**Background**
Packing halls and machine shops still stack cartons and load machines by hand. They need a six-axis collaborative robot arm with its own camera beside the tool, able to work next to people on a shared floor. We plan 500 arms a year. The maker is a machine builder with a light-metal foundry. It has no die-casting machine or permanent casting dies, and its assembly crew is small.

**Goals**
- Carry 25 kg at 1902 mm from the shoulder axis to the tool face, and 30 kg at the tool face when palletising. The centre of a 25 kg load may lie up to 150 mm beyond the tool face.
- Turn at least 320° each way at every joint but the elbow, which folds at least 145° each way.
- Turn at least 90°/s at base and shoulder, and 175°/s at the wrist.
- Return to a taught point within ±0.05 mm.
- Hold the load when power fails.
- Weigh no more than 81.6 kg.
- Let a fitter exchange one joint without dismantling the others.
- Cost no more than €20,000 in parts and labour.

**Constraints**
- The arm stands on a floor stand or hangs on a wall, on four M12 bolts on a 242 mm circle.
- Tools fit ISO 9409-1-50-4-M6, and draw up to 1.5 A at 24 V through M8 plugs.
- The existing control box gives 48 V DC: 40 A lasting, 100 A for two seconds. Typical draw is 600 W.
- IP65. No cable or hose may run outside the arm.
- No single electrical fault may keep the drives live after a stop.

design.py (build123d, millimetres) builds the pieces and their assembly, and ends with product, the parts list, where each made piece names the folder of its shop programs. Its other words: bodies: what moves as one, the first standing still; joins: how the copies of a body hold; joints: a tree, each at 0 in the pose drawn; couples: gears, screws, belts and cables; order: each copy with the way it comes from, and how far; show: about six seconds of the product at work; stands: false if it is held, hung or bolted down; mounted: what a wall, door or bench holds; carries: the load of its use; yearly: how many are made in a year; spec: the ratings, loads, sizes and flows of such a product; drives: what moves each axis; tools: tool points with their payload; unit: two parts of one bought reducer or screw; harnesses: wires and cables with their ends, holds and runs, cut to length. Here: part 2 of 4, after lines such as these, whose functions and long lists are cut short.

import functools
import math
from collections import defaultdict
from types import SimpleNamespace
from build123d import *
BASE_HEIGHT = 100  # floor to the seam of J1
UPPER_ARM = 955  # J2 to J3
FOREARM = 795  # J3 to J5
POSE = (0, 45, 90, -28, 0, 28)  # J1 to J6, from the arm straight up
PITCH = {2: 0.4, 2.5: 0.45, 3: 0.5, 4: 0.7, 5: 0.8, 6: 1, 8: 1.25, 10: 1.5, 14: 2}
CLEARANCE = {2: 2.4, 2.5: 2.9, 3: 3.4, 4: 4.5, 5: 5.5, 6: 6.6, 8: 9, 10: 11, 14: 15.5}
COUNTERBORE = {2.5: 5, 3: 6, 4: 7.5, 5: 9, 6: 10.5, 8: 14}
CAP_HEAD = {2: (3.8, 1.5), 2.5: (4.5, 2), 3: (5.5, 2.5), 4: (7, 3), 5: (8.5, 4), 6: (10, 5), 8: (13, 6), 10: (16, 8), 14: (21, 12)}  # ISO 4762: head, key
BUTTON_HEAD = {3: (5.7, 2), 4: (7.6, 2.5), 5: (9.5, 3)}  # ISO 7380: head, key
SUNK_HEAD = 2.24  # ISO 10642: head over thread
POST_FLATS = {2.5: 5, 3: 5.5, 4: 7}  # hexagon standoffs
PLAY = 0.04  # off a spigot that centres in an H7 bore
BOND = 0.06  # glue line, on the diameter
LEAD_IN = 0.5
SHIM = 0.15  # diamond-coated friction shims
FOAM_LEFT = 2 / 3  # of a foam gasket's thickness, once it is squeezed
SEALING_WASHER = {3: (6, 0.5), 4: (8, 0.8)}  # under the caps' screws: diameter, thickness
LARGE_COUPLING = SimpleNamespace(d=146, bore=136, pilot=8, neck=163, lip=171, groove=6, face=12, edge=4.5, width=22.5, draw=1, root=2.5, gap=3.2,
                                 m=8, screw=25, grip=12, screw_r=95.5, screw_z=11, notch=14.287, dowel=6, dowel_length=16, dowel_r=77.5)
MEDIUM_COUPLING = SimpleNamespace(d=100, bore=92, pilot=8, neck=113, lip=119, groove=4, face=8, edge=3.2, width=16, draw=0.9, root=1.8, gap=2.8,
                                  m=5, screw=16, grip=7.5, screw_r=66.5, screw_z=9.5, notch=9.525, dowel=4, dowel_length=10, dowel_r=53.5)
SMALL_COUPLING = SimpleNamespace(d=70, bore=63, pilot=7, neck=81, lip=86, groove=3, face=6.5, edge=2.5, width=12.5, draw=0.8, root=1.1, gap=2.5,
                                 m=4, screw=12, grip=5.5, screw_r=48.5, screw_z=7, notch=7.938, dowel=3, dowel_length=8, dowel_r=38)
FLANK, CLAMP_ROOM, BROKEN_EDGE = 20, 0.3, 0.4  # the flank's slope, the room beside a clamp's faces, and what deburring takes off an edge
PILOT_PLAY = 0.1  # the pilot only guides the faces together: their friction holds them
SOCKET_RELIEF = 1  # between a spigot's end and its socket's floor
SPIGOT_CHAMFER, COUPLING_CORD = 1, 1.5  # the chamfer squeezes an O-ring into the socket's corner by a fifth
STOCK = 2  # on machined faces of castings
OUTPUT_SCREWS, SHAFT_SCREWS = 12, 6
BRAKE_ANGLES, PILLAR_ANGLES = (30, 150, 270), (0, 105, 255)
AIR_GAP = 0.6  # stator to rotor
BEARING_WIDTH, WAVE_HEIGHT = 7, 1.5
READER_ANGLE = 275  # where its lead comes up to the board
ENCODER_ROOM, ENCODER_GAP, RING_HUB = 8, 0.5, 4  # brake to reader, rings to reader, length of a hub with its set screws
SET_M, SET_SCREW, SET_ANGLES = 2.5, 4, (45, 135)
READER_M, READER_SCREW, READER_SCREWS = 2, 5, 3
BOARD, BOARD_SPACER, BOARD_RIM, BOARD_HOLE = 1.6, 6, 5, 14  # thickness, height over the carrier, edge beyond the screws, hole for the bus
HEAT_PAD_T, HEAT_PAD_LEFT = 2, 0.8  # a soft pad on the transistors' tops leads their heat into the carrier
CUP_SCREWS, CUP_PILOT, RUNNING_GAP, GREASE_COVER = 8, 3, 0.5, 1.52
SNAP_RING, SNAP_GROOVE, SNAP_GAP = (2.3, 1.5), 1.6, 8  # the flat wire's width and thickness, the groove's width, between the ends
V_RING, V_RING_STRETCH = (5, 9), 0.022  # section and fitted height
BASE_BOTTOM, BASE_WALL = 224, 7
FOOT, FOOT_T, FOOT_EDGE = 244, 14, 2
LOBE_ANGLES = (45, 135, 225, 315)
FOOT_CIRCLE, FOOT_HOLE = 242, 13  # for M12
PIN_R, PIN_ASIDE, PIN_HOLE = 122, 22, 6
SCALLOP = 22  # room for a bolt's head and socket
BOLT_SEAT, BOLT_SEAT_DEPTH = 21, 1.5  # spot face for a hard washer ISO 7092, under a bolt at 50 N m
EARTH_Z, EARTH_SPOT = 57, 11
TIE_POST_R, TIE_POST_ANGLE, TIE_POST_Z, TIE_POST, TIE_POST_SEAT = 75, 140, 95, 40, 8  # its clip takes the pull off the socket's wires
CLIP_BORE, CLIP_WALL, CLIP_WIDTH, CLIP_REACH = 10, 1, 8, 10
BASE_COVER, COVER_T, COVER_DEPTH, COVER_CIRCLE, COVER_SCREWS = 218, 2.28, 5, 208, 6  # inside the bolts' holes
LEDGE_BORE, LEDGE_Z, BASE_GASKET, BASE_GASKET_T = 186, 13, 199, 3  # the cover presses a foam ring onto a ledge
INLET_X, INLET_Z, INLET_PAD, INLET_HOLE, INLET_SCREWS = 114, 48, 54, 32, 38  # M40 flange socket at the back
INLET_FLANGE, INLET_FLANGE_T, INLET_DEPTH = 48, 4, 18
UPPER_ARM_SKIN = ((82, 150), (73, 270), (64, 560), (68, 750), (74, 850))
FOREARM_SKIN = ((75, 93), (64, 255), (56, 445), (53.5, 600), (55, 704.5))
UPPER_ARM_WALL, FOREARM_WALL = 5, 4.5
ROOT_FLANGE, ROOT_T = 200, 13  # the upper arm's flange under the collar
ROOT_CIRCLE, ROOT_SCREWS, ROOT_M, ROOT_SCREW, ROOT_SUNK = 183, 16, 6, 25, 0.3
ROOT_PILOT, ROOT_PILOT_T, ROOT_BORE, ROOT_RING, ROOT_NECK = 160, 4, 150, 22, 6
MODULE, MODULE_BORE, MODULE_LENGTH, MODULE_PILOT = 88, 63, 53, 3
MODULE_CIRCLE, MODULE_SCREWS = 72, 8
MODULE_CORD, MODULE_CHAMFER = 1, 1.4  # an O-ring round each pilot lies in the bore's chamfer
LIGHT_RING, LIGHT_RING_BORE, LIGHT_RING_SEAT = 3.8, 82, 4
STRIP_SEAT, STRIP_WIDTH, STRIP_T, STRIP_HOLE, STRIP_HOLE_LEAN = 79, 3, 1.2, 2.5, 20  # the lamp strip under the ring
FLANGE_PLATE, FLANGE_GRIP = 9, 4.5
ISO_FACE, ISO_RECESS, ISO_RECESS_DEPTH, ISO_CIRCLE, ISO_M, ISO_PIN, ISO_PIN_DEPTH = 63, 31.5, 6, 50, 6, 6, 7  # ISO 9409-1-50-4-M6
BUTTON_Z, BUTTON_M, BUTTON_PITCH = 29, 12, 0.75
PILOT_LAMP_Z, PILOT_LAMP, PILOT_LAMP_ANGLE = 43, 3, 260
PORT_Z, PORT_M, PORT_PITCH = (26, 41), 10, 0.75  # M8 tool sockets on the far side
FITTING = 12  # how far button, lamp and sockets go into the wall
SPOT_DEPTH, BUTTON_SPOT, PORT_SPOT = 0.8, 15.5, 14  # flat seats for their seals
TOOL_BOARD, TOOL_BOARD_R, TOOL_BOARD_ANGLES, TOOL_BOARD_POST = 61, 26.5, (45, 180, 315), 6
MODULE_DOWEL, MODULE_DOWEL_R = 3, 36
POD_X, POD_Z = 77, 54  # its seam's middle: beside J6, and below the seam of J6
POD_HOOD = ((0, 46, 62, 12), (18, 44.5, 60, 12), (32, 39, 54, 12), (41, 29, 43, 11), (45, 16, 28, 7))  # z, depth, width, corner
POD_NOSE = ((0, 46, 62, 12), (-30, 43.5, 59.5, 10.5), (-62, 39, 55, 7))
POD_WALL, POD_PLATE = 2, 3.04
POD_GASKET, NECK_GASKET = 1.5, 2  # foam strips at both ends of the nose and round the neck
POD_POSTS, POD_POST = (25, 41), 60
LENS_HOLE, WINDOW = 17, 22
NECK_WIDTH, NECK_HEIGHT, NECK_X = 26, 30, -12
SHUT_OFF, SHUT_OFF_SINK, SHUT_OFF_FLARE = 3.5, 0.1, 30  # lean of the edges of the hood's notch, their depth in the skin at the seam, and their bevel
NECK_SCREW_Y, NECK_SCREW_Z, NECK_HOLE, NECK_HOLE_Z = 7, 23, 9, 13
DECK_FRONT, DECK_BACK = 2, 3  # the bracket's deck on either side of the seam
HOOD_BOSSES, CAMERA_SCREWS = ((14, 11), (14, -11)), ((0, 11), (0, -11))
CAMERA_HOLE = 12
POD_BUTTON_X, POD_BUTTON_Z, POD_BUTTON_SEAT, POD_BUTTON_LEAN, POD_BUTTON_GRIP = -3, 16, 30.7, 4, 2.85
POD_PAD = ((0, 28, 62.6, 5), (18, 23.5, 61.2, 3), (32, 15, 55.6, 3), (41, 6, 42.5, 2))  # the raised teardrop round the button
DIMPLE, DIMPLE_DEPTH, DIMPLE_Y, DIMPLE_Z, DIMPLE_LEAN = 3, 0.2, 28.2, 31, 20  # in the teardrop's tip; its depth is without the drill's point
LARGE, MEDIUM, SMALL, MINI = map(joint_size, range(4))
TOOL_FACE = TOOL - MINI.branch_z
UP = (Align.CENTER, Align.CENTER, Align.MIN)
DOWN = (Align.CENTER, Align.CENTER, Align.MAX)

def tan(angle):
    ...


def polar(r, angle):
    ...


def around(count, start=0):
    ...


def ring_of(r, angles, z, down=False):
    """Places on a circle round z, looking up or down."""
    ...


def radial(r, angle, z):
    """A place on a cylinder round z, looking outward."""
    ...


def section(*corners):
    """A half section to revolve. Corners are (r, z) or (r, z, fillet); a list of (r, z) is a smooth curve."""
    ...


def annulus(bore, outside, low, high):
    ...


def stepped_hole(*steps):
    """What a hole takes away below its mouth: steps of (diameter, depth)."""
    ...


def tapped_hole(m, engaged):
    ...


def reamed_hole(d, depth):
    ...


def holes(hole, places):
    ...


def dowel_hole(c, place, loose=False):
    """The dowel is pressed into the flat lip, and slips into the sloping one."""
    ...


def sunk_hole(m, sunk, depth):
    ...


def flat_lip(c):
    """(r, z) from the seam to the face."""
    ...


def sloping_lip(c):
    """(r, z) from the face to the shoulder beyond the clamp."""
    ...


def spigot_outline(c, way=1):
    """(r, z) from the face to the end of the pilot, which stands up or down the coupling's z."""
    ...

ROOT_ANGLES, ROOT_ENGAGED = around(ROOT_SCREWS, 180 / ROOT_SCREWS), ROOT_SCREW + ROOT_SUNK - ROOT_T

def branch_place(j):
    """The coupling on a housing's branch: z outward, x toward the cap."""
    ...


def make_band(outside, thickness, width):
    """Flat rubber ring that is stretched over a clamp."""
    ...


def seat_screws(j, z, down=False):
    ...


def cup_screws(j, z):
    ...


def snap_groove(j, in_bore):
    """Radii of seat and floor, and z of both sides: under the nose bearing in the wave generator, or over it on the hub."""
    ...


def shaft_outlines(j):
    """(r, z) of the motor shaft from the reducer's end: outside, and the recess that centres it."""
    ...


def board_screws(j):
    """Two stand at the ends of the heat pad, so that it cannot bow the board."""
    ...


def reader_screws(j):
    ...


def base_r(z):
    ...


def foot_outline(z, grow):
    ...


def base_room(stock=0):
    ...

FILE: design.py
@functools.cache
def base_casting(stock=0):
    """The base with its cast faces, and with stock on those that are machined."""
    c, inner = LARGE_COUPLING, BASE_BOTTOM / 2 - BASE_WALL
    top = BASE_HEIGHT + c.face + c.pilot + stock
    with BuildPart() as base:
        loft([foot_outline(-stock, (FOOT_T + stock) * tan(3)), foot_outline(FOOT_T, 0)], ruled=True)
        fillet(base.faces().sort_by(Axis.Z)[-1].edges(), FOOT_EDGE)
        rough = [(c.lip / 2 + 1.5 * stock, stock), (c.lip / 2 + stock, c.face + stock), (c.d / 2 + 1.5 * stock, c.face + stock), (c.d / 2 + stock, top - BASE_HEIGHT)]
        spigot = [(r, BASE_HEIGHT + z) for r, z in (rough if stock else flat_lip(c) + spigot_outline(c))]
        revolve(section((0, 1), (BASE_BOTTOM / 2 + 6, 1), (BASE_BOTTOM / 2 + 6, FOOT_T), (BASE_BOTTOM / 2, FOOT_T, 3), (base_r(BASE_HEIGHT + stock), BASE_HEIGHT + stock), *spigot, (0, top)), Axis.Z)
        for z, grow in ((FOOT_T - 1, 1.5), (INLET_Z + INLET_PAD / 2, 0)):  # pad for the socket
            with BuildSketch(Plane.XY.offset(z)):
                with Locations((-inner, 0)):
                    RectangleRounded(2 * (INLET_X + STOCK - inner + grow), INLET_PAD + 2 * grow, 4)
        loft(ruled=True)
        with Locations([Rot(0, 0, a) * Pos(FOOT_CIRCLE / 2, 0, FOOT_T) for a in LOBE_ANGLES]):
            Cone(SCALLOP / 2, FOOT_CIRCLE / 2 - LARGE.neck / 2 - 0.2, BASE_HEIGHT - FOOT_T, align=UP, mode=Mode.SUBTRACT)
        add(base_room(stock), mode=Mode.SUBTRACT)
    return base.part


INLET = radial(INLET_X, 180, INLET_Z)
INLET_SCREW_PLACES = [Pos(x * INLET_SCREWS / 2, y * INLET_SCREWS / 2) for x in (-1, 1) for y in (-1, 1)]
BASE_POST = Pos(*polar(TIE_POST_R, TIE_POST_ANGLE), TIE_POST_Z) * Rot(180, 0, 0)
EARTH_R = math.floor(base_r(EARTH_Z)) - 1  # floor of the earth screw's spot face


def make_base():
    c = LARGE_COUPLING
    with BuildPart() as base:
        add(base_casting())
        Cylinder(BASE_COVER / 2 + 0.5, COVER_DEPTH, align=UP, mode=Mode.SUBTRACT)
        Cylinder(BASE_GASKET / 2 + 0.5, COVER_DEPTH + FOAM_LEFT * BASE_GASKET_T, align=UP, mode=Mode.SUBTRACT)
        Hole(c.bore / 2)
        with Locations(INLET * Pos(INLET_Z - FOOT_T - 5, 0, 0)):
            Box(BASE_HEIGHT, 2 * INLET_PAD, 10, align=(Align.MAX, Align.CENTER, Align.MIN), mode=Mode.SUBTRACT)
        cuts = [dowel_hole(c, Pos(0, 0, BASE_HEIGHT))]
        for a in LOBE_ANGLES:
            cuts += [Rot(0, 0, a) * Pos(FOOT_CIRCLE / 2, 0, FOOT_T) * stepped_hole((BOLT_SEAT, BOLT_SEAT_DEPTH), (FOOT_HOLE, FOOT_T))]
            cuts += [Rot(0, 0, a) * Pos(PIN_R, y, FOOT_T) * stepped_hole((PIN_HOLE, FOOT_T)) for y in (-PIN_ASIDE, PIN_ASIDE)]
        cuts += holes(tapped_hole(4, 6), ring_of(COVER_CIRCLE / 2, around(COVER_SCREWS), COVER_DEPTH, down=True))
        cuts += [INLET * stepped_hole((INLET_HOLE, INLET_DEPTH))] + holes(tapped_hole(4, 6), [INLET * p for p in INLET_SCREW_PLACES])
        cuts += [BASE_POST * Pos(0, 0, 10) * stepped_hole((TIE_POST_SEAT, 10)), BASE_POST * tapped_hole(3, 6)]
        cuts += [radial(EARTH_R + 3, 0, EARTH_Z) * stepped_hole((EARTH_SPOT, 3), (5, 12))]
        add(cuts, mode=Mode.SUBTRACT)
    return base.part


def make_base_cover():
    with BuildPart() as cover:
        with BuildSketch():
            Circle(BASE_COVER / 2)
            with PolarLocations(COVER_CIRCLE / 2, COVER_SCREWS):
                Circle(CLEARANCE[4] / 2, mode=Mode.SUBTRACT)
        extrude(amount=COVER_T)
    return cover.part


def make_base_gasket():
    with BuildPart() as gasket:
        revolve(annulus(LEDGE_BORE + 2, BASE_GASKET, 0, BASE_GASKET_T), Axis.Z)
    return gasket.part


# ================================================================ arm tubes: z from the axis of the joint at their root
def tube_tip(c, end):
    """(r, z) of a tube's far end, whose seam lies at z = end: from the clamp's neck over lip and pilot to the bore."""
    tip = [(r, end - z) for r, z in sloping_lip(c)[::-1] + spigot_outline(c, -1)]
    return tip + [(c.bore / 2, tip[-1][1])]


def tube_throat(c, shoulder, wall, way):
    """(r, z) of the inside behind a tube's shoulder, from the bore out to the wall."""
    r, z = shoulder
    return [(c.bore / 2, z + way * 1.2 * wall), (r - wall - 1, z + way * 2.6 * wall)]


def tube_room(skin, wall, root, c):
    """(r, z) of a tube's cored inside: at its root, along its wall, and at its far end."""
    curve = Edge.make_spline([Vector(r - wall, z) for r, z in skin])
    return root, [(p.X, p.Y) for p in (curve @ t for t in (0.05, 0.2, 0.35, 0.5, 0.65, 0.8, 0.95))], tube_throat(c, skin[-1], wall, -1)[::-1]


UPPER_ARM_END, FOREARM_END = UPPER_ARM - MEDIUM.branch_x, FOREARM - SMALL.branch_x
UPPER_ARM_ROOM = tube_room(UPPER_ARM_SKIN, UPPER_ARM_WALL, [(ROOT_BORE / 2, UPPER_ARM_SKIN[0][1])], MEDIUM_COUPLING)
FOREARM_ROOM = tube_room(FOREARM_SKIN, FOREARM_WALL, tube_throat(MEDIUM_COUPLING, FOREARM_SKIN[0], FOREARM_WALL, 1), SMALL_COUPLING)


def tube_coupling(z):
    """The coupling at a tube's end: z toward the root, the dowel at -y."""
    return Location(Plane((0, 0, z), x_dir=(0, -1, 0), z_dir=(0, 0, -1)))


def root_outline():
    """(r, z) of the upper arm's pilot and flange."""
    r, z = (ROOT_PILOT - PILOT_PLAY) / 2, LARGE.branch_x
    return [(r - SPIGOT_CHAMFER, z - ROOT_PILOT_T), (r, z - ROOT_PILOT_T + SPIGOT_CHAMFER), (r, z), (ROOT_FLANGE / 2, z), (ROOT_FLANGE / 2, z + ROOT_T)]


def make_upper_arm():
    c, z = LARGE_COUPLING, LARGE.branch_x
    root, inside, throat = UPPER_ARM_ROOM
    with BuildPart() as arm:
        revolve(section((ROOT_BORE / 2, z - ROOT_PILOT_T), *root_outline(), *[(UPPER_ARM_SKIN[0][0] + 1, z + ROOT_T + h) for h in (0, ROOT_NECK)], list(UPPER_ARM_SKIN),
                        *tube_tip(MEDIUM_COUPLING, UPPER_ARM_END), *throat[::-1], inside[::-1], *root), Axis.Z)
        cuts = holes(sunk_hole(ROOT_M, ROOT_SUNK, ROOT_T), ring_of(ROOT_CIRCLE / 2, ROOT_ANGLES, z + ROOT_T))
        cuts += holes(stepped_hole((c.dowel + 0.03, ROOT_T)), ring_of(ROOT_CIRCLE / 2, [270], z + ROOT_T))
        add(cuts + [dowel_hole(MEDIUM_COUPLING, tube_coupling(UPPER_ARM_END), loose=True)], mode=Mode.SUBTRACT)
    return arm.part


def make_forearm():
    c, z = MEDIUM_COUPLING, MEDIUM.branch_z
    root, inside, throat = FOREARM_ROOM
    with BuildPart() as arm:
        revolve(section((c.bore / 2, z - c.face - c.pilot), *[(r, z - h) for r, h in flat_lip(c) + spigot_outline(c)][::-1], list(FOREARM_SKIN),
                        *tube_tip(SMALL_COUPLING, FOREARM_END), *throat[::-1], inside[::-1], *root[::-1]), Axis.Z)
        add([dowel_hole(c, tube_coupling(z)), dowel_hole(SMALL_COUPLING, tube_coupling(FOREARM_END), loose=True)], mode=Mode.SUBTRACT)
    return arm.part


# ================================================================ end module: z as in J6, x toward the camera
POD = Pos(POD_X, 0, -POD_Z)
MODULE_ANGLES = around(MODULE_SCREWS, 22.5)
MODULE_WALL = (MODULE - MODULE_BORE) / 2
STRIP_LEAD = radial(STRIP_SEAT / 2, 180, 1.9 - MODULE_LENGTH) * Rot(0, STRIP_HOLE_LEAN, 0)
BUTTON_SEAT = radial(MODULE / 2 - SPOT_DEPTH, 270, -BUTTON_Z)
PORT_SEATS = [radial(MODULE / 2 - SPOT_DEPTH, 90, -z) for z in PORT_Z]


def module_outlines():
    """(r, z) of the end module from its front: outside, and bore."""
    r, bore, front = MODULE / 2, MODULE_BORE / 2, -MODULE_LENGTH
    seat, strip = LIGHT_RING_BORE / 2 - 0.1, front + STRIP_WIDTH + 0.3
    return ([(STRIP_SEAT / 2, front), (STRIP_SEAT / 2, strip), (seat, strip), (seat, front + LIGHT_RING_SEAT), (r, front + LIGHT_RING_SEAT), (r, 0)],
            [(bore + MODULE_CHAMFER, front), (bore, front + MODULE_CHAMFER), (bore, -MODULE_CHAMFER), (bore + MODULE_CHAMFER, 0)])


def make_end_module():
    outside, bore = module_outlines()
    r, through = MODULE / 2, MODULE_WALL + 2
    with BuildPart() as module:
        revolve(section(*outside, *bore[::-1]), Axis.Z)
        cuts = holes(stepped_hole((CLEARANCE[4], MODULE_LENGTH)), ring_of(MODULE_CIRCLE / 2, MODULE_ANGLES, 0))
        cuts += holes(reamed_hole(MODULE_DOWEL + 0.03, 4.5), ring_of(MODULE_DOWEL_R, [180], 0))
        cuts += holes(reamed_hole(MODULE_DOWEL, 4), ring_of(MODULE_DOWEL_R, [0], -MODULE_LENGTH, down=True))
        cuts += [radial(r, 270, -BUTTON_Z) * stepped_hole((BUTTON_SPOT, SPOT_DEPTH), (BUTTON_M, through)), radial(r, PILOT_LAMP_ANGLE, -PILOT_LAMP_Z) * stepped_hole((PILOT_LAMP, through))]
        cuts += [radial(r, 90, -z) * stepped_hole((PORT_SPOT, SPOT_DEPTH), (PORT_M, through)) for z in PORT_Z]
        cuts += [STRIP_LEAD * Pos(0, 0, 1) * stepped_hole((STRIP_HOLE, MODULE_WALL))]
        cuts += [radial(r, 0, NECK_HOLE_Z - POD_Z) * stepped_hole((NECK_HOLE, through))]
        cuts += [Pos(0, y, 0) * radial(r, 0, NECK_SCREW_Z - POD_Z) * stepped_hole((4, through + 1)) for y in (-NECK_SCREW_Y, NECK_SCREW_Y)]
        add(cuts, mode=Mode.SUBTRACT)
    return module.part


def make_light_ring():
    with BuildPart() as ring:
        revolve(annulus(LIGHT_RING_BORE, MODULE, 0, LIGHT_RING), Axis.Z)
    return ring.part


def tool_flange_outlines():
    """(r, z) of the tool flange from the tool face: outside, the pilot on its back, and the recess."""
    face, back, r, pilot = -TOOL_FACE, -MODULE_LENGTH, MODULE / 2, (MODULE_BORE - PLAY) / 2
    boss = ISO_FACE / 2 - 0.01
    return ([(boss - LEAD_IN, face), (boss, face + LEAD_IN), (boss, back - FLANGE_PLATE), (r - 3, back - FLANGE_PLATE), (r, back - FLANGE_PLATE + 3), (r, back - BROKEN_EDGE)],
            [(r - BROKEN_EDGE, back), (pilot, back), (pilot, back + MODULE_PILOT - 0.3), (pilot - 0.3, back + MODULE_PILOT)],
            [(ISO_RECESS / 2 + LEAD_IN, face), (ISO_RECESS / 2, face + LEAD_IN), (ISO_RECESS / 2, face + ISO_RECESS_DEPTH)])


def make_tool_flange():
    outside, pilot, recess = tool_flange_outlines()
    with BuildPart() as flange:
        revolve(section(*outside, *pilot, (0, pilot[-1][1]), (0, recess[-1][1]), *recess[::-1]), Axis.Z)
        cuts = holes(tapped_hole(ISO_M, 9), ring_of(ISO_CIRCLE / 2, around(4, 45), -TOOL_FACE, down=True))
        cuts += holes(reamed_hole(ISO_PIN, ISO_PIN_DEPTH), ring_of(ISO_CIRCLE / 2, [0], -TOOL_FACE, down=True))
        cuts += holes(stepped_hole((COUNTERBORE[4], FLANGE_PLATE - FLANGE_GRIP), (CLEARANCE[4], FLANGE_PLATE)), ring_of(MODULE_CIRCLE / 2, MODULE_ANGLES, -MODULE_LENGTH - FLANGE_PLATE, down=True))
        cuts += holes(reamed_hole(MODULE_DOWEL + 0.03, 4.5), ring_of(MODULE_DOWEL_R, [0], -MODULE_LENGTH))
        add(cuts, mode=Mode.SUBTRACT)
    return flange.part


# ================================================================ camera pod
POD_GAP = FOAM_LEFT * POD_GASKET
POD_BUTTON = Pos(POD_BUTTON_X, -POD_BUTTON_SEAT, POD_BUTTON_Z) * Rot(90 - POD_BUTTON_LEAN, 0, 0)
POD_DIMPLE = Pos(POD_BUTTON_X, -DIMPLE_Y, DIMPLE_Z) * Rot(90 - DIMPLE_LEAN, 0, 0)


@functools.cache
def pod_body(rows, inset=0):
    """A loft through the pod's sections; with inset, the room inside it."""
    with BuildPart() as body:
        for z, depth, width, corner in rows:
            rise = max(z, 0) / POD_HOOD[-1][0]  # toward the crown the wall turns from upright to level
            side = inset * (1 - 0.6 * rise**4)
            with BuildSketch(Plane.XY.offset(z - inset * rise**3)):
                RectangleRounded(depth - 2 * side, width - 2 * side, corner - side)
        loft()
    return body.part


def neck_notch():
    """The hood's notch round the bracket's neck, with draft."""
    with BuildPart() as notch:
        with BuildSketch(Plane.YZ.offset(NECK_X)):
            half, top = NECK_WIDTH / 2 + FOAM_LEFT * NECK_GASKET, NECK_HEIGHT + FOAM_LEFT * NECK_GASKET
            Polygon((-half - 0.18, -1), (half + 0.18, -1), (half - 0.12, top), (0.12 - half, top), align=None)
        extrude(amount=-15)
    return notch.part


def hood_bosses():
    """Two screw bosses from the hood's crown down to the bracket's deck."""
    with BuildPart() as bosses:
        with Locations([(x, y, DECK_BACK) for x, y in HOOD_BOSSES]):
            Cone(2.9, 3.35, POD_HOOD[-1][0], align=UP)
            Cone(1.2, 1, 14, align=UP, mode=Mode.SUBTRACT)
    return bosses.part


def hood_body():
    with BuildPart() as body:
        add(Pos(POD_BUTTON_X, 0, 0) * pod_body(POD_PAD))
        split(bisect_by=Plane.XZ)
        add(pod_body(POD_HOOD))
        with BuildSketch(Plane(Pos(SHUT_OFF_SINK - POD_HOOD[0][1] / 2, 0, 0) * Rot(0, SHUT_OFF - 90, 0))):  # the mould's halves shut on this flat across the notch
            Rectangle(2 * NECK_HEIGHT, NECK_WIDTH + 2 * NECK_GASKET)
        extrude(amount=POD_WALL, taper=-SHUT_OFF_FLARE, mode=Mode.SUBTRACT)
    return body.part


def make_pod_hood():
    with BuildPart() as hood:
        add(hood_body())
        with BuildPart(mode=Mode.SUBTRACT):
            add(pod_body(POD_HOOD, POD_WALL))
            add(hood_bosses(), mode=Mode.SUBTRACT)
        add(neck_notch(), mode=Mode.SUBTRACT)
        add(POD_BUTTON * Pos(0, 0, 1) * stepped_hole((BUTTON_M, 9)), mode=Mode.SUBTRACT)
        with Locations(POD_DIMPLE * Pos(0, 0, -DIMPLE_DEPTH)):
            Cylinder(DIMPLE / 2, 1, align=UP, mode=Mode.SUBTRACT)
            Cone(0, DIMPLE / 2, 0.3 * DIMPLE, align=DOWN, mode=Mode.SUBTRACT)
    return hood.part


def nose_body(inset=0):
    """The nose's loft, less the room for a gasket at each end."""
    with BuildPart() as body:
        add(pod_body(POD_NOSE, inset))
        split(bisect_by=Plane.XY.offset(-POD_GAP), keep=Keep.BOTTOM)
        split(bisect_by=Plane.XY.offset(POD_NOSE[-1][0] + POD_GAP))
    return body.part


def make_pod_nose():
    with BuildPart() as nose:
        add(nose_body())
        add(nose_body(POD_WALL), mode=Mode.SUBTRACT)
    return nose.part


def make_pod_plate():
    with BuildPart() as plate:
        with BuildSketch():
            RectangleRounded(*POD_NOSE[-1][1:])
            Circle(LENS_HOLE / 2, mode=Mode.SUBTRACT)
            with GridLocations(*POD_POSTS, 2, 2):
                Circle(CLEARANCE[3] / 2, mode=Mode.SUBTRACT)
        extrude(amount=POD_PLATE)
    return plate.part


def deck_outline():
    """The bracket's deck, which centres both shells."""
    with BuildSketch(mode=Mode.PRIVATE) as deck:
        _, depth, width, corner = POD_HOOD[0]
        inset = POD_WALL + 0.25
        RectangleRounded(depth - 2 * inset, width - 2 * inset, corner - inset)
    return deck.sketch


def neck_outline():
    with BuildSketch(mode=Mode.PRIVATE) as neck:
        with Locations((NECK_X, 0)):
            Rectangle(POD_X / 2, NECK_WIDTH, align=(Align.MAX, Align.CENTER))
        with Locations((-POD_X, 0)):
            Circle(MODULE / 2, mode=Mode.SUBTRACT)
    return neck.sketch


def make_camera_bracket():
    with BuildPart() as bracket:
        extrude(Pos(0, 0, -DECK_FRONT) * deck_outline(), amount=DECK_FRONT + DECK_BACK)
        extrude(neck_outline(), amount=NECK_HEIGHT)
        with Locations((0, 0, DECK_BACK)):
            Hole(CAMERA_HOLE / 2)
            with GridLocations(*POD_POSTS, 2, 2):
                Hole(3 / 2)
            with Locations(*HOOD_BOSSES, *CAMERA_SCREWS):
                Hole(CLEARANCE[3] / 2)
        with Locations(Plane.YZ.offset(NECK_X)):
            with Locations((0, NECK_HOLE_Z)):
                Hole(NECK_HOLE / 2, NECK_HEIGHT)
            with Locations((-NECK_SCREW_Y, NECK_SCREW_Z), (NECK_SCREW_Y, NECK_SCREW_Z)):
                Hole(CLEARANCE[4] / 2, NECK_HEIGHT)
    return bracket.part


# ================================================================ boards
LINK_PINS = {"IN": ("STOP_A", "IN_TX-", "IN_TX+", "GND", "GND", "IN_RX-", "IN_RX+", "STOP_B"), "OUT": ("STOP_A", "OUT_RX+", "OUT_RX-", "GND", "GND", "OUT_TX+", "OUT_TX-", "STOP_B")}
LINK_SIDES, LINK_SOCKET, TOOL_LINK = {"IN": 1, "OUT": -1}, 11.2, (15, 17.5, 180)
ENCODER_PINS = ("+5V", "GND", "ENC_CLOCK", "ENC_DATA", "+5V_B", "GND", "ENC_CLOCK_B", "ENC_DATA_B")
SUPPLY_PEGS = {6: (4.03, 21, 3), 4: (1.74, 4.7, 3), 2: (3.67, 2.5, 1.7)}  # of the Mini-, Micro- and Nano-Fit sockets: ahead of the middle, apart, hole
CAMERA_PINS = ("CAM+", "CAM-", "SCREEN")
FREE_PINS = ("FREE", "GND", "FREE_B", "GND")
PORT_PINS = ("TOOL_24V", "DI0", "DI1", "DI2", "DO0", "DO1", "DO2", "GND"), ("TOOL_24V", "RS485_A", "RS485_B", "AI", "GND")
BRAKE_PINS, THERMISTOR_PINS = ("COIL_48V", "BRAKE"), ("WINDING", "GND", None)  # the third pin keeps the brake's plug out
RING_PINS, PILOT_PINS = ("+5V", "RED", "GREEN", "BLUE", None), ("+5V", "PILOT", None)  # the spare pins keep the buttons' plugs out


def link_socket(link, port):
    (x, y, turn), side = link, LINK_SIDES[port]
    dx, dy = polar(side * LINK_SOCKET, turn)
    return x + dx, y + dy, turn - 90 * side


TOOL_SOCKETS = {"supply in": (-8, 22, 0), "tool 8": (0, -13.5, 0), "tool 5": (0, -21, 0), "free button": (-7.5, 13.5, 0), "pod button": (25, -2, 90),
                "light ring": (-18.5, 12.5, 0), "pilot lamp": (20.5, -11, 0), "link in": link_socket(TOOL_LINK, "IN")}  # x, y, turn


def supply_pins(poles):
    return ["+48V"] * poles + ["GND"] * poles


def drive_sockets(j):
    """x, y and turn of a drive board's terminals and sockets. The bus comes up the tube at J1 and J2, and through the branch at the others."""
    r = j.board_r + BOARD_RIM
    leads = {name: (*polar(r - 6, angle), angle + 90) for name, angle in zip(("encoder", "brake", "thermistor"), (READER_ANGLE, *j.lead_angles))}
    return {"supply in": j.supply_in, "supply out": j.supply_out, "motor": (j.terminals_x, 0, 270), **leads, "link in": link_socket(j.link, "IN"), "link out": link_socket(j.link, "OUT")}


def make_board(diameter, screws):
    with BuildPart() as board:
        with BuildSketch():
            Circle(diameter / 2)
            Circle(BOARD_HOLE / 2, mode=Mode.SUBTRACT)
            with Locations(screws):
                Circle(3.2 / 2, mode=Mode.SUBTRACT)
        extrude(amount=BOARD)
    return board.part


def drive_outline(j):
    return make_board(2 * (j.board_r + BOARD_RIM), board_screws(j))


def make_drive_board(j):
    with BuildPart() as board:
        add(drive_outline(j))
        for (x, y, mouth), poles in ((j.supply_in, j.poles_in), (j.supply_out, j.poles_out)):
            ahead, apart, d = SUPPLY_PEGS[poles]
            with Locations([Pos(x, y) * Rot(0, 0, mouth) * Pos(ahead, side * apart / 2) for side in (-1, 1)]):
                Hole(d / 2)
    return board.part


def make_tool_board():
    return make_board(TOOL_BOARD, [polar(TOOL_BOARD_R, a) for a in TOOL_BOARD_ANGLES])


# ================================================================ bought parts
def make_cap_screw(m, length):
    head, key = CAP_HEAD[m]
    with BuildPart() as screw:
        revolve(section((0, -length), (0.38 * m, -length), (m / 2, 0.12 * m - length), (m / 2, 0), (head / 2, 0), (head / 2, 0.9 * m), (head / 2 - 0.08 * m, m), (0, m)), Axis.Z)
        with BuildSketch(Plane.XY.offset(m)):
            RegularPolygon(key / 2, 6, major_radius=False)
        extrude(amount=-0.55 * m, mode=Mode.SUBTRACT)
    return screw.part

def make_button_screw(m, length):
    head, key = BUTTON_HEAD[m]
    with BuildPart() as screw:
        revolve(section((0, -length), (0.38 * m, -length), (m / 2, 0.12 * m - length), (m / 2, 0), (head / 2, 0), (head / 2, 0.08 * m), (0.42 * head, 0.3 * m), (0.38 * m + 0.1, 0.55 * m), (0, 0.55 * m)), Axis.Z)
        with BuildSketch(Plane.XY.offset(0.55 * m)):
            RegularPolygon(key / 2, 6, major_radius=False)
        extrude(amount=-0.35 * m, mode=Mode.SUBTRACT)
    return screw.part


def make_sunk_screw(m, length):
    head = SUNK_HEAD * m / 2
    with BuildPart() as screw:
        revolve(section((0, -length), (0.4 * m, -length), (m / 2, 0.1 * m - length), (m / 2, m / 2 - head), (head, 0), (0, 0)), Axis.Z)
        with BuildSketch():
            RegularPolygon(round(1.25 * m) / 4, 6, major_radius=False)
        extrude(amount=-0.45 * m, mode=Mode.SUBTRACT)
    return screw.part


def make_set_screw(m, length):
    with BuildPart() as screw:
        revolve(section((0, -length), (0.38 * m, -length), (m / 2, 0.12 * m - length), (m / 2, 0), (0, 0)), Axis.Z)
        with BuildSketch():
            RegularPolygon(m / 4, 6, major_radius=False)
        extrude(amount=-0.6 * m, mode=Mode.SUBTRACT)
    return screw.part


def make_tapping_screw(d=2.9, length=13, head=5.5):
    with BuildPart() as screw:
        revolve(section((0, -length), (0.3, -length), (d / 2, 0.8 * d - length), (d / 2, 0), (head / 2, 0), (head / 2, 1.1), (head / 3, 2.2), (0, 2.2)), Axis.Z)
        with Locations(Pos(0, 0, 2.2), Pos(0, 0, 2.2) * Rot(0, 0, 90)):
            Box(3, 0.7, 1.4, align=DOWN, mode=Mode.SUBTRACT)
    return screw.part


def make_dowel(d, length):
    with BuildPart() as pin:
        Cylinder(d / 2, length, align=UP)
        chamfer(pin.edges().filter_by(GeomType.CIRCLE), d / 10)
    return pin.part


def make_standoff(m, length, stud):
    with BuildPart() as post:
        with BuildSketch():
            RegularPolygon(POST_FLATS[m] / 2, 6, major_radius=False, rotation=30)
        extrude(amount=length)
        Cylinder(m / 2, stud, align=DOWN)
        with Locations((0, 0, length)):
            Hole(m / 2, standoff_depth(m, length))
    return post.part


def standoff_depth(m, length):
    return min(2.5 * m, length - 1)


def make_bearing_ring(bore, outside, width, outer):
    """One ring of a ball bearing; the row of balls is drawn on the outer one."""
    race, ball = (bore + outside) / 2, (outside - bore) / 4
    with BuildPart() as ring:
        revolve(annulus(race + 1, outside, 0, width) if outer else annulus(bore, race - 1, 0, width), Axis.Z)
        chamfer(ring.edges().filter_by(GeomType.CIRCLE), 0.3)
        with Locations((0, 0, width / 2)):
            Torus(race / 2, ball / 2 + (0 if outer else 0.03), mode=Mode.ADD if outer else Mode.SUBTRACT)
    return ring.part


def make_snap_ring(floor, in_bore):
    """Flat wire without lugs, as it lies on its groove's floor."""
    width, thickness = SNAP_RING
    outside = floor if in_bore else floor + width
    with BuildPart() as ring:
        with BuildSketch():
            Circle(outside)
            Circle(outside - width, mode=Mode.SUBTRACT)
            Rectangle(2 * outside, SNAP_GAP, align=(Align.MIN, Align.CENTER), mode=Mode.SUBTRACT)
        extrude(amount=thickness / 2, both=True)
    return ring.part


def make_wave_washer(j):
    """Waved from strip 0.5 thick; drawn flat at its working height"""
    with BuildPart() as washer:
        revolve(annulus(j.bearing_seat - 5, j.bearing_seat - 0.8, 0, WAVE_HEIGHT), Axis.Z)
    return washer.part


def make_seal(shaft, seat, width):
    """Rubber-cased, with a sprung lip and a dust lip; case and lips are drawn at their free sizes."""
    r, case = shaft / 2, seat / 2 + 0.15
    with BuildPart() as seal:
        revolve(section((case, 0), (case, width - LEAD_IN), (case - LEAD_IN, width), (case - 1.5, width), (case - 1.5, 1.3), (r + 2, 1.3), (r + 2, 0.75 * width),
                        (r + 0.5, 0.75 * width), (r - 0.4, 0.6 * width), (r + 0.7, 0.25 * width), (r - 0.2, 0)), Axis.Z)
    return seal.part


def make_o_ring(bore, cord):
    with BuildPart() as ring:
        Torus((bore + cord) / 2, cord / 2)
    return ring.part


def make_ring(bore, outside, height):
    with BuildPart() as ring:
        revolve(annulus(bore, outside, 0, height), Axis.Z)
    return ring.part


def make_friction_shim(j):
    bore = j.output_circle - 3 * j.output_m if j.cup else j.gear_shaft + 4
    with BuildPart() as shim:
        revolve(annulus(bore, j.output - 1, j.output_z - j.shim, j.output_z), Axis.Z)
        with Locations(output_threads(j)):
            Hole(CLEARANCE[j.output_m] / 2)
    return shim.part


def make_coupling_shim(c):
    with BuildPart() as shim:
        revolve(annulus(c.d, c.lip - 2 * LEAD_IN, c.face, c.face + SHIM), Axis.Z)
        with Locations((c.dowel_r, 0, c.face)):
            Hole(c.dowel / 2 + 0.1)
    return shim.part


def make_heat_pad(width, length):
    with BuildPart() as pad:
        Box(width, length, HEAT_PAD_T, align=UP)
    return pad.part


def make_pod_gasket(depth, width, corner):
    """Foam strip, as it is laid round a rim."""
    with BuildPart() as gasket:
        with BuildSketch():
            RectangleRounded(depth, width, corner)
            RectangleRounded(depth - 2 * POD_WALL, width - 2 * POD_WALL, corner - POD_WALL, mode=Mode.SUBTRACT)
        extrude(amount=POD_GASKET / 2, both=True)
    return gasket.part


def make_neck_gasket():
    """Foam strip, as it is laid over the neck where the hood's wall meets it."""
    with BuildPart() as gasket:
        with Locations((NECK_X - 2, 0, 0.3)):
            Box(POD_X / 4, NECK_WIDTH + 2 * NECK_GASKET, NECK_HEIGHT + NECK_GASKET - 0.3, align=(Align.MAX, Align.CENTER, Align.MIN))
        extrude(neck_outline(), amount=NECK_HEIGHT, mode=Mode.SUBTRACT)
        add(pod_body(POD_HOOD), mode=Mode.INTERSECT)
        add(pod_body(POD_HOOD, 2 * POD_WALL), mode=Mode.SUBTRACT)
        extrude(deck_outline(), amount=DECK_BACK, mode=Mode.SUBTRACT)
    return gasket.part


def make_reducer_case(j):
    """Circular spline and the outer ring of the crossed roller bearing."""
    r, front, back, flange = (j.gear_body - PLAY) / 2, j.output_z + 2.5, j.seat_z + j.gear_back, j.seat_z - j.flange_t
    with BuildPart() as case:
        revolve(section((j.output / 2 + 0.45, front), (r, front), (r, flange), (j.flange / 2, flange), (j.flange / 2, j.seat_z), (r, j.seat_z), (r, back - 0.8), (r - 0.8, back),
                        (j.gear_shaft / 2 + 0.45, back), (j.gear_shaft / 2 + 0.45, j.seat_z - 2), (j.output / 2 + 0.45, j.seat_z - 2)), Axis.Z)
        add(holes(stepped_hole((CLEARANCE[j.flange_m], j.flange_t)), seat_screws(j, j.seat_z)), mode=Mode.SUBTRACT)
    return case.part


def output_threads(j):
    return ring_of(j.output_circle / 2, around(OUTPUT_SCREWS, 15), j.output_z, down=True)


def input_threads(j):
    return ring_of(j.input_circle / 2, around(SHAFT_SCREWS), j.input_z)


def make_reducer_output(j):
    """Flexspline and the inner ring of the crossed roller bearing."""
    with BuildPart() as output:
        revolve(annulus(j.gear_shaft + 0.9, j.output - PLAY, j.output_z, j.seat_z - 2.3), Axis.Z)
        chamfer(output.edges().filter_by(GeomType.CIRCLE), LEAD_IN)
        add(holes(stepped_hole((j.output_m, 2 * j.output_m)), output_threads(j)), mode=Mode.SUBTRACT)
    return output.part


def make_reducer_input(j):
    """Hollow shaft with the wave generator."""
    end, r, step = j.seat_z + j.gear_back + 0.4, (j.input_end - PLAY / 2) / 2, j.output_z - 1
    with BuildPart() as shaft:
        revolve(section((j.gear_bore / 2, step), (j.gear_shaft / 2, step), (j.gear_shaft / 2, end), (r, end), (r, j.input_z - LEAD_IN), (r - LEAD_IN, j.input_z), (j.gear_bore / 2, j.input_z)), Axis.Z)
        add(holes(stepped_hole((j.input_m, j.input_z - end)), input_threads(j)), mode=Mode.SUBTRACT)
    return shaft.part


def make_circular_spline(j):
    """Its teeth are left out"""
    with BuildPart() as spline:
        revolve(annulus(j.cup.pitch + RUNNING_GAP, j.flange - PLAY, j.spline_z, j.cover_z), Axis.Z)
        chamfer(spline.edges().filter_by(GeomType.CIRCLE), LEAD_IN)
        with Locations(seat_screws(j, j.cover_z)):
            Hole(CLEARANCE[j.flange_m] / 2)
    return spline.part


def make_flexspline(j):
    """Drawn round and without its teeth"""
    g = j.cup
    r, floor = g.pitch / 2, j.cup_z + g.boss_t
    with BuildPart() as cup:
        revolve(section((g.bore / 2, j.cup_z), (g.boss / 2, j.cup_z), (g.boss / 2, floor - g.wall, 2), (r, floor - g.wall, 2 + g.wall), (r, j.cover_z - 2), (r - g.wall, j.cover_z - 2),
                        (r - g.wall, floor, 2), (g.bore / 2, floor)), Axis.Z)
        with Locations(cup_screws(j, floor)):
            Hole(CLEARANCE[g.m] / 2)
    return cup.part


def make_wave_generator(j):
    """Cam and wave bearing, drawn round, on a hollow hub that is bored to order"""
    g = j.cup
    r, rim, seat, web = (j.input_end - PLAY / 2) / 2, (g.pitch - RUNNING_GAP) / 2 - g.wall, g.nose[1] / 2 - 0.005, j.cover_z - V_RING[1]
    _, floor, *sides = snap_groove(j, in_bore=True)
    with BuildPart() as generator:
        revolve(section((seat, j.spline_z + LEAD_IN), (seat + LEAD_IN, j.spline_z), (rim, j.spline_z, 1), (rim, j.cover_z - 2, 1), (g.cam / 2, j.cover_z - 2), (g.cam / 2, web, 2), (r, web),
                        (r, j.input_z - LEAD_IN), (r - LEAD_IN, j.input_z), (j.gear_bore / 2, j.input_z), (j.gear_bore / 2, j.nose_top + 1), (seat - 1.5, j.nose_top + 1),
                        (seat - 1.5, j.nose_top), (seat, j.nose_top)), Axis.Z)
        revolve(annulus(j.gear_bore, 2 * floor, *sides), Axis.Z, mode=Mode.SUBTRACT)
        add(holes(stepped_hole((j.input_m, 2 * j.input_m)), input_threads(j)), mode=Mode.SUBTRACT)
    return generator.part


def rollers(j, play=0):
    """The section of the crossed rollers' row."""
    r, z = j.cup.race / 2, j.output_z + (j.cup.race_width + RUNNING_GAP) / 2
    return section(*((r + x, z + y) for x, y in (polar(j.cup.roller / math.sqrt(2) + play, a) for a in around(4))))


def make_race_inner(j):
    g, top = j.cup, j.output_z + j.cup.race_width
    with BuildPart() as ring:
        revolve(section((g.bore / 2, j.output_z), (j.output / 2, j.output_z), (j.output / 2, top), (j.output / 2 - 2, top), (j.output / 2 - 2 - top + j.cup_z, j.cup_z), (g.bore / 2, j.cup_z)), Axis.Z)
        revolve(rollers(j, 0.03), Axis.Z, mode=Mode.SUBTRACT)
        with Locations(cup_screws(j, j.cup_z)):
            Hole(g.m / 2)
        add(holes(stepped_hole((j.output_m, g.web - 2)), output_threads(j)), mode=Mode.SUBTRACT)
    return ring.part


def make_race_outer(j):
    """The row of rollers is drawn on it"""
    low = j.output_z + RUNNING_GAP
    with BuildPart() as ring:
        revolve(annulus(2 * j.cup.race - j.output, j.flange - (2 * PLAY if j.heavy else PLAY), low, j.output_z + j.cup.race_width), Axis.Z)
        chamfer(ring.edges().filter_by(GeomType.CIRCLE), LEAD_IN)
        revolve(rollers(j), Axis.Z)
        with Locations(seat_screws(j, low, down=True)):
            CounterBoreHole(CLEARANCE[j.flange_m] / 2, COUNTERBORE[j.flange_m] / 2, j.seat_z - j.flange_t - low)
    return ring.part


def make_v_ring(shaft):
    """Its body is stretched on the shaft; bore and lip are drawn a little into what they press on."""
    r, (wall, height) = shaft / 2 * (1 - V_RING_STRETCH), V_RING
    with BuildPart() as ring:
        revolve(section((r, 0), (r + wall, 0), (r + wall, height / 2), (r + 1.5, height / 2 + 0.5), (r + wall + 0.5, height - 0.4), (r + wall, height + 0.3), (r, height / 2 + 1.5)), Axis.Z)
    return ring.part


def make_stator(j):
    """Laminated stack with its potted end windings."""
    inner, outer, top = j.stator_bore / 2 + 1.3, j.stator / 2 - j.stator_rim, j.stack_z + j.stack
    clear = max(inner, shaft_outlines(j)[0][0][0] + 1)
    with BuildPart() as stator:
        revolve(annulus(j.stator_bore, j.stator, j.stack_z, top), Axis.Z)
        with Locations((0, 0, j.stack_z)):
            with PolarLocations(j.stator_bore / 2, j.slots):
                Box(2.4, 1.2, j.stack, align=UP, mode=Mode.SUBTRACT)
        revolve(section((clear, j.stack_z - j.winding, 1), (outer, j.stack_z - j.winding, 1), (outer, top + j.winding, 1), (clear, top + j.winding, 1)), Axis.Z)
    return stator.part


def make_rotor(j):
    """Steel ring with its magnets."""
    r = j.stator_bore / 2 - AIR_GAP
    with BuildPart() as rotor:
        with BuildSketch(Plane.XY.offset(j.rotor_z)):
            Circle(r)
            Circle(j.rotor_bore / 2, mode=Mode.SUBTRACT)
            with PolarLocations(r, j.poles):
                Rectangle(r - j.rotor_bore / 2, 0.5, mode=Mode.SUBTRACT)
        extrude(amount=j.rotor_top - j.rotor_z)
    return rotor.part


def brake_disc(j):
    """Radius, underside and top of the friction disc."""
    return j.brake_circle / 2 - j.brake_m, j.brake_top - 0.3 * j.brake_t, j.brake_top - 0.15 * j.brake_t


def make_brake_body(j):
    """Coil, springs, armature and end plate, as released."""
    r, low, high = brake_disc(j)
    with BuildPart() as body:
        revolve(annulus(j.hub + 7, j.brake, j.deck_z, j.brake_top), Axis.Z)
        revolve(annulus(j.hub, 2 * r + 1, low - 0.1, high + 0.1), Axis.Z, mode=Mode.SUBTRACT)
        add(holes(stepped_hole((CLEARANCE[j.brake_m], j.brake_t)), ring_of(j.brake_circle / 2, BRAKE_ANGLES, j.brake_top)), mode=Mode.SUBTRACT)
    return body.part


def make_brake_disc(j):
    r, low, high = brake_disc(j)
    with BuildPart() as disc:
        revolve(section((0, low - 4), (j.hub / 2 + 3, low - 4), (j.hub / 2 + 3, low), (r, low), (r, high), (j.hub / 2 + 3, high), (j.hub / 2 + 3, j.brake_top), (0, j.brake_top)), Axis.Z)
        with BuildSketch(Plane.XY.offset(j.deck_z)):
            Circle(j.hub / 2)
            Rectangle(j.hub_flats, j.hub + 1, mode=Mode.INTERSECT)
        extrude(amount=j.brake_t, mode=Mode.SUBTRACT)
    return disc.part


def track_radii(j):
    """Outside of the output's magnetic track, inside and outside of the motor's."""
    return [j.guide[0] / 2 + width for width in (4.5, 5, 8.5)]


def set_screw_places(j, output):
    """Where the set screws of the output's or the motor's ring bear on their shaft, and the ring's wall there."""
    r, z, wall = (j.tube_end / 2, j.carrier_top, (j.guide[0] - j.tube_end) / 2) if output else (j.shaft_end / 2, j.brake_top + 0.5, track_radii(j)[2] - j.shaft_end / 2)
    return [radial(r - PLAY / 4, a, z + RING_HUB / 2) for a in SET_ANGLES], wall


def set_screw_holes(j, output):
    places, wall = set_screw_places(j, output)
    return holes(stepped_hole((SET_M, wall + 2)), [place * Pos(0, 0, wall + 1) for place in places])


def make_motor_ring(j):
    r, low, top = j.shaft_end / 2, j.brake_top + 0.5, j.reader_z - ENCODER_GAP
    _, inner, outer = track_radii(j)
    with BuildPart() as ring:
        revolve(section((r, low), (outer, low), (outer, top), (inner, top), (inner, low + RING_HUB), (r, low + RING_HUB)), Axis.Z)
        add(set_screw_holes(j, False), mode=Mode.SUBTRACT)
    return ring.part


def make_output_ring(j):
    """Its hub goes up through the reader, and is pressed into the guide bearing as far as a shoulder that sets the gap."""
    r, hub, rim = j.tube_end / 2, j.guide[0] / 2 + 0.005, track_radii(j)[0]
    low, face, top = j.brake_top + RING_HUB + 1, j.reader_z - ENCODER_GAP, j.carrier_top + RING_HUB
    with BuildPart() as ring:
        revolve(section((r, low), (rim, low), (rim, face), (hub + 0.7, face), (hub + 0.7, j.guide_z), (hub, j.guide_z), (hub, top - 0.3), (hub - 0.3, top), (r, top)), Axis.Z)
        add(set_screw_holes(j, True), mode=Mode.SUBTRACT)
    return ring.part


def make_encoder_reader(j):
    with BuildPart() as reader:
        with BuildSketch(Plane.XY.offset(j.reader_z)):
            Circle((j.reader - PLAY) / 2)
            Circle(j.guide[0] / 2 + 1.2, mode=Mode.SUBTRACT)
            with Locations(reader_screws(j)):
                Circle(CLEARANCE[READER_M] / 2, mode=Mode.SUBTRACT)
        extrude(amount=BOARD)
        with Locations(Rot(0, 0, READER_ANGLE) * Pos(j.reader / 2 - 2.5, 0, j.reader_z)):
            Box(3.5, 10, 3, align=DOWN)
    return reader.part


def make_grommet(bundle):
    r, neck = bundle / 2, BOARD_HOLE / 2
    with BuildPart() as grommet:
        revolve(section((r, -1.5), (neck + 0.7, -1.5), (neck + 0.7, 0), (neck, 0), (neck, BOARD), (neck + 1.5, BOARD), (neck + 1.5, BOARD + 1.5), (r, BOARD + 1.5)), Axis.Z)
    return grommet.part


def make_cable_clip():
    r = CLIP_BORE / 2 + CLIP_WALL
    with BuildPart() as clip:
        with BuildSketch(Plane.YZ):
            with Locations((CLIP_REACH, 0)):
                Rectangle(CLIP_REACH + CLIP_WIDTH / 2, 2 * CLIP_WALL, align=(Align.MAX, Align.MIN))
            with Locations((CLIP_REACH, r)):
                Circle(r)
                Circle(CLIP_BORE / 2, mode=Mode.SUBTRACT)
        extrude(amount=CLIP_WIDTH / 2, both=True)
        Hole(CLEARANCE[3] / 2)
    return clip.part


def make_inlet():
    """M40 socket with a square flange."""
    r = INLET_HOLE / 2 - 0.2
    with BuildPart() as inlet:
        with BuildSketch():
            RectangleRounded(INLET_FLANGE, INLET_FLANGE, 5)
            with Locations(INLET_SCREW_PLACES):
                Circle(CLEARANCE[4] / 2, mode=Mode.SUBTRACT)
        extrude(amount=INLET_FLANGE_T)
        revolve(section((0, -INLET_DEPTH), (r, -INLET_DEPTH), (r, INLET_FLANGE_T), (19, INLET_FLANGE_T), (19, 14), (20, 14), (20, 30), (17.5, 30), (17.5, 12), (0, 12)), Axis.Z)
        with Locations((0, 0, 12)):
            with PolarLocations(6.5, 6):
                Cylinder(1, 12, align=UP)
            with PolarLocations(13, len(LINK_PINS["IN"] + CAMERA_PINS)):
                Cylinder(0.5, 10, align=UP)
    return inlet.part


def make_tool_port():
    """M8 socket, mounted from the front."""
    with BuildPart() as port:
        with BuildSketch():
            RegularPolygon(6, 6, major_radius=False, rotation=30)
        extrude(amount=3)
        Cylinder(PORT_M / 2, FITTING, align=DOWN)
        revolve(annulus(5.4, 8, -4, 3), Axis.Z, mode=Mode.SUBTRACT)
    return port.part


def make_push_button(bezel, length):
    with BuildPart() as button:
        r = bezel / 2
        revolve(section((0, -length), (BUTTON_M / 2, -length), (BUTTON_M / 2, 0), (r, 0), (r - 0.7, 1.2), (r - 2, 1.2), (r - 2.5, 2), (0, 2)), Axis.Z)
    return button.part


def make_button_nut():
    with BuildPart() as nut:
        with BuildSketch():
            RegularPolygon(7, 6, major_radius=False)
            Circle(BUTTON_M / 2, mode=Mode.SUBTRACT)
        extrude(amount=-2)
    return nut.part


def make_lamp_strip():
    with BuildPart() as strip:
        revolve(annulus(STRIP_SEAT + BOND, STRIP_SEAT + 2 * STRIP_T, 0, STRIP_WIDTH), Axis.Z)
    return strip.part


def make_pilot_lamp():
    with BuildPart() as lamp:
        revolve(section((0, -FITTING), ((PILOT_LAMP - BOND) / 2, -FITTING), ((PILOT_LAMP - BOND) / 2, 0), (2, 0), (1.4, 0.7), (0, 0.7)), Axis.Z)
    return lamp.part


def make_camera():
    """Board camera with its lens barrel and ring lamp; its back lies at z = 0."""
    with BuildPart() as camera:
        with BuildSketch():
            RectangleRounded(21, 30, 2)
        extrude(amount=-34)
        revolve(section((0, -34), (8, -34), (8, -53), (10.5, -53), (10.5, -58), (5, -58), (4, -56.5), (0, -56.5)), Axis.Z)
        with Locations(*CAMERA_SCREWS):
            Hole(3 / 2, 6)
    return camera.part


def make_window():
    with BuildPart() as window:
        Cylinder(WINDOW / 2, 1.1, align=UP)
    return window.part


# ================================================================ where the joints stand
def facing(place, x, z):
    return place * Location(Plane((0, 0, 0), x_dir=x, z_dir=z))


# SEAM[n] is joint n's output flange and the coupling that it sits on; FRAME[n] is its housing.
SEAM, FRAME = {}, {}
SEAM[1] = Pos(0, 0, BASE_HEIGHT)
FRAME[1] = SEAM[1] * Rot(0, 0, POSE[0] - 90)
SEAM[2] = FRAME[1] * branch_place(LARGE)
FRAME[2] = SEAM[2] * Rot(0, 0, -POSE[1])
UPPER = facing(FRAME[2] * Pos(0, 0, LARGE.branch_z), (0, -1, 0), (1, 0, 0))
FRAME[3] = UPPER * tube_coupling(UPPER_ARM_END) * branch_place(MEDIUM).inverse()
SEAM[3] = FRAME[3] * Rot(0, 0, -POSE[2])
FRAME[4] = SEAM[3] * branch_place(MEDIUM).inverse()
SEAM[4] = FRAME[4] * Rot(0, 0, -POSE[3])
FORE = SEAM[4] * tube_coupling(MEDIUM.branch_z).inverse()
FRAME[5] = FORE * tube_coupling(FOREARM_END) * branch_place(SMALL).inverse()
SEAM[5] = FRAME[5] * Rot(0, 0, -POSE[4])
FRAME[6] = SEAM[5] * branch_place(MINI).inverse()
SEAM[6] = FRAME[6] * Rot(0, 0, 90 - POSE[5])
LINKS = ("base", "shoulder", "upper arm", "elbow", "forearm", "wrist", "flange")
CARRIES = {1: 1, 2: 2, 3: 2, 4: 3, 5: 4, 6: 5}  # the link that each joint's housing belongs to


def point(place, x=0, y=0, z=0):
    return [round(v, 3) for v in (place * Pos(x, y, z)).position]


def way(place, x=0, y=0, z=0):
    return [round(v, 7) for v in (place * Pos(x, y, z)).position - place.position]


# ================================================================ parts list
CASTING = "aluminium A356"  # solution treated, quenched and aged to T6 before it is machined
CLAMP_PLATE = "aluminium 7075-T7351"  # overaged, against cracking under the lasting pull through the plate
PAINT, MATT_PAINT, LIGHT_PAINT = "#8f8b89 paint", "#8e8e8e paint", "#a4a7ab paint"
BLACK_RUBBER = "#38383a rubber"
STEEL = dict(material="alloy steel", finish="bright steel")
PIECES, MAKERS, PLACES = {}, {}, defaultdict(list)
BODIES, JOINS, PARTS = {link: [] for link in LINKS}, [], {}


def made(name, material, finish, maker, *sizes):
    PIECES[name], MAKERS[name] = {"folder": name.lower().replace(" ", "_"), "material": material, "finish": finish}, (maker, sizes)
    return name


def bought(name, what, maker, *sizes, **data):
    PIECES[name], MAKERS[name] = {"bought": what, **data}, (maker, sizes)
    return name


def threads(m, depth, places, male=False, pitch=None):
    return [{"male": male, "d": m, "pitch": pitch or PITCH[m], "from": point(p), "to": point(p, z=-depth)} for p in places]


def cap_screw(m, length):
    return bought(f"Screw M{m}x{length}", f"ISO4762 M{m}x{length}", make_cap_screw, m, length)


def button_screw(m, length):
    return bought(f"Button screw M{m}x{length}", f"ISO7380 M{m}x{length}", make_button_screw, m, length)


def sunk_screw(m, length):
    return bought(f"Screw M{m}x{length} countersunk", f"ISO10642 M{m}x{length}", make_sunk_screw, m, length)


def set_screws(j, output, place, body):
    screw = bought(f"Set screw M{SET_M}x{SET_SCREW}", f"ISO4026 M{SET_M}x{SET_SCREW}", make_set_screw, SET_M, SET_SCREW)
    tips, wall = set_screw_places(j, output)
    return [fasten(screw, [place * tip * Pos(0, 0, SET_SCREW)], body, wall + SET_SCREW) for tip in tips]


def set_threads(j, output):
    places, wall = set_screw_places(j, output)
    return threads(SET_M, wall, [place * Pos(0, 0, wall) for place in places])


def ball_bearing(name, kind, sizes, place, inner_body, outer_body, sealed=False, c3=False):
    what = "thin section bearing {} x {} x {}, radial, ".format(*sizes) + (f"sealed ({kind}-2RS)" if sealed else f"shielded ({kind}-2Z)") + ", clearance C3" * c3
    return [copy(bought(f"{name} {ring} ring", what, make_bearing_ring, *sizes, ring == "outer", material="bearing steel", finish="ground steel"), place, body) for ring, body in (("inner", inner_body), ("outer", outer_body))]


def snap_ring(j, in_bore, frame, body):
    """Picked by its thickness, so that it leaves the nose bearing no more than 0.05 of end play."""
    seat, floor, low, high = snap_groove(j, in_bore)
    size = f"{'SB' if in_bore else 'SW'} {2 * seat:g}"
    what = f"snap ring {size} for a {'bore' if in_bore else 'shaft'}, " + "circlip of flat wire {} x {} without lugs".format(*SNAP_RING)
    ring = bought(f"Snap ring {size}", what, make_snap_ring, floor, in_bore, material="spring steel", finish="blackened steel", flexible=True)
    return fasten(ring, [frame * Pos(0, 0, (low + high) / 2)], body, -20 if in_bore else 30)


def dowel(d, length):
    return bought(f"Dowel {d}x{length}", f"ISO2338 {d}x{length}", make_dowel, d, length)


def standoff(m, length):
    metal = "aluminium" if length > 10 else "brass"
    return bought(f"Standoff M{m}x{length}", f"male-female hexagon standoff M{m} x {length} + {2 * m}, {POST_FLATS[m]} across flats, {metal}", make_standoff, m, length, 2 * m, material=metal, finish=metal,
                  threads=threads(m, 2 * m, [Location()], male=True) + threads(m, standoff_depth(m, length), [Pos(0, 0, length)]))


def grommet(bundle):
    return bought(f"Grommet {bundle}", f"split rubber grommet, bore {bundle}, for a hole of {BOARD_HOLE} in a panel of {BOARD}", make_grommet, bundle, material="rubber NBR", finish="black rubber")


def o_ring(bore, cord):
    return bought(f"O-ring {bore:g}x{cord}", f"ORING {bore:g}x{cord}", make_o_ring, bore, cord)


def sealing_washer(m):
    outside, thickness = SEALING_WASHER[m]
    return bought(f"Sealing washer M{m}", f"flat sealing ring {m + 0.1} x {outside} x {thickness}, nylon", make_ring, m + 0.1, outside, thickness, material="PA66", finish="black plastic")


def foam_strip(name, width, thickness, maker, *sizes):
    return bought(name, f"self-adhesive closed-cell EPDM foam strip {width} x {thickness}", maker, *sizes, material="foam", finish="#b9bcc0 rubber")


def copy(name, place, body):
    """One more copy of a piece; gives the copy's name."""
    PLACES[name].append(place)
    BODIES.setdefault(body, []).append(f"{name}-{len(PLACES[name])}")
    return BODIES[body][-1]


def copies(name):
    maker, sizes = MAKERS[name]
    piece = maker(*sizes)
    return [place * piece for place in PLACES[name]]


def step(names, place=None, travel=0, **how):
    """A step of the order: the copies come from so far along the place's z (from below, if negative)."""
    names = [names] if isinstance(names, str) else list(names)
    return {"put": names, **({"from": way(place, z=math.copysign(1, travel)), "travel": abs(travel)} if travel else {}), **how}


def fasten(name, places, body, travel):
    """Screws, dowels or posts that stand side by side, in one step."""
    return step([copy(name, place, body) for place in places], places[0], travel)


def group(name, steps):
    return {"group": name, "steps": steps}


def set_dowel(d, length, place, holder, body):
    pin = fasten(dowel(d, length), [place * Pos(0, 0, -length / 2)], body, length)
    JOINS.append([pin["put"][0], holder, "press"])
    return pin


def socket_ring(d, depth, place, body):
    """The O-ring in the corner of a socket that runs up the place's z."""
    return fasten(o_ring(d - 2 * COUPLING_CORD, COUPLING_CORD), [place * Pos(0, 0, depth + SOCKET_RELIEF - COUPLING_CORD / 2)], body, -depth - 10)


def stretch_band(name, finish, sizes, place, body, seat=None):
    """Over a clamp, the band is shut in between two shoulders."""
    band = copy(made(name, "rubber NBR", finish, make_band, *sizes), place, body)
    if seat:
        JOINS.append([band, seat, "press"])  # it holds by its own stretch
    return step(band, in_place="opened")  # a closed ring, stretched over the link before that is coupled and slid home last
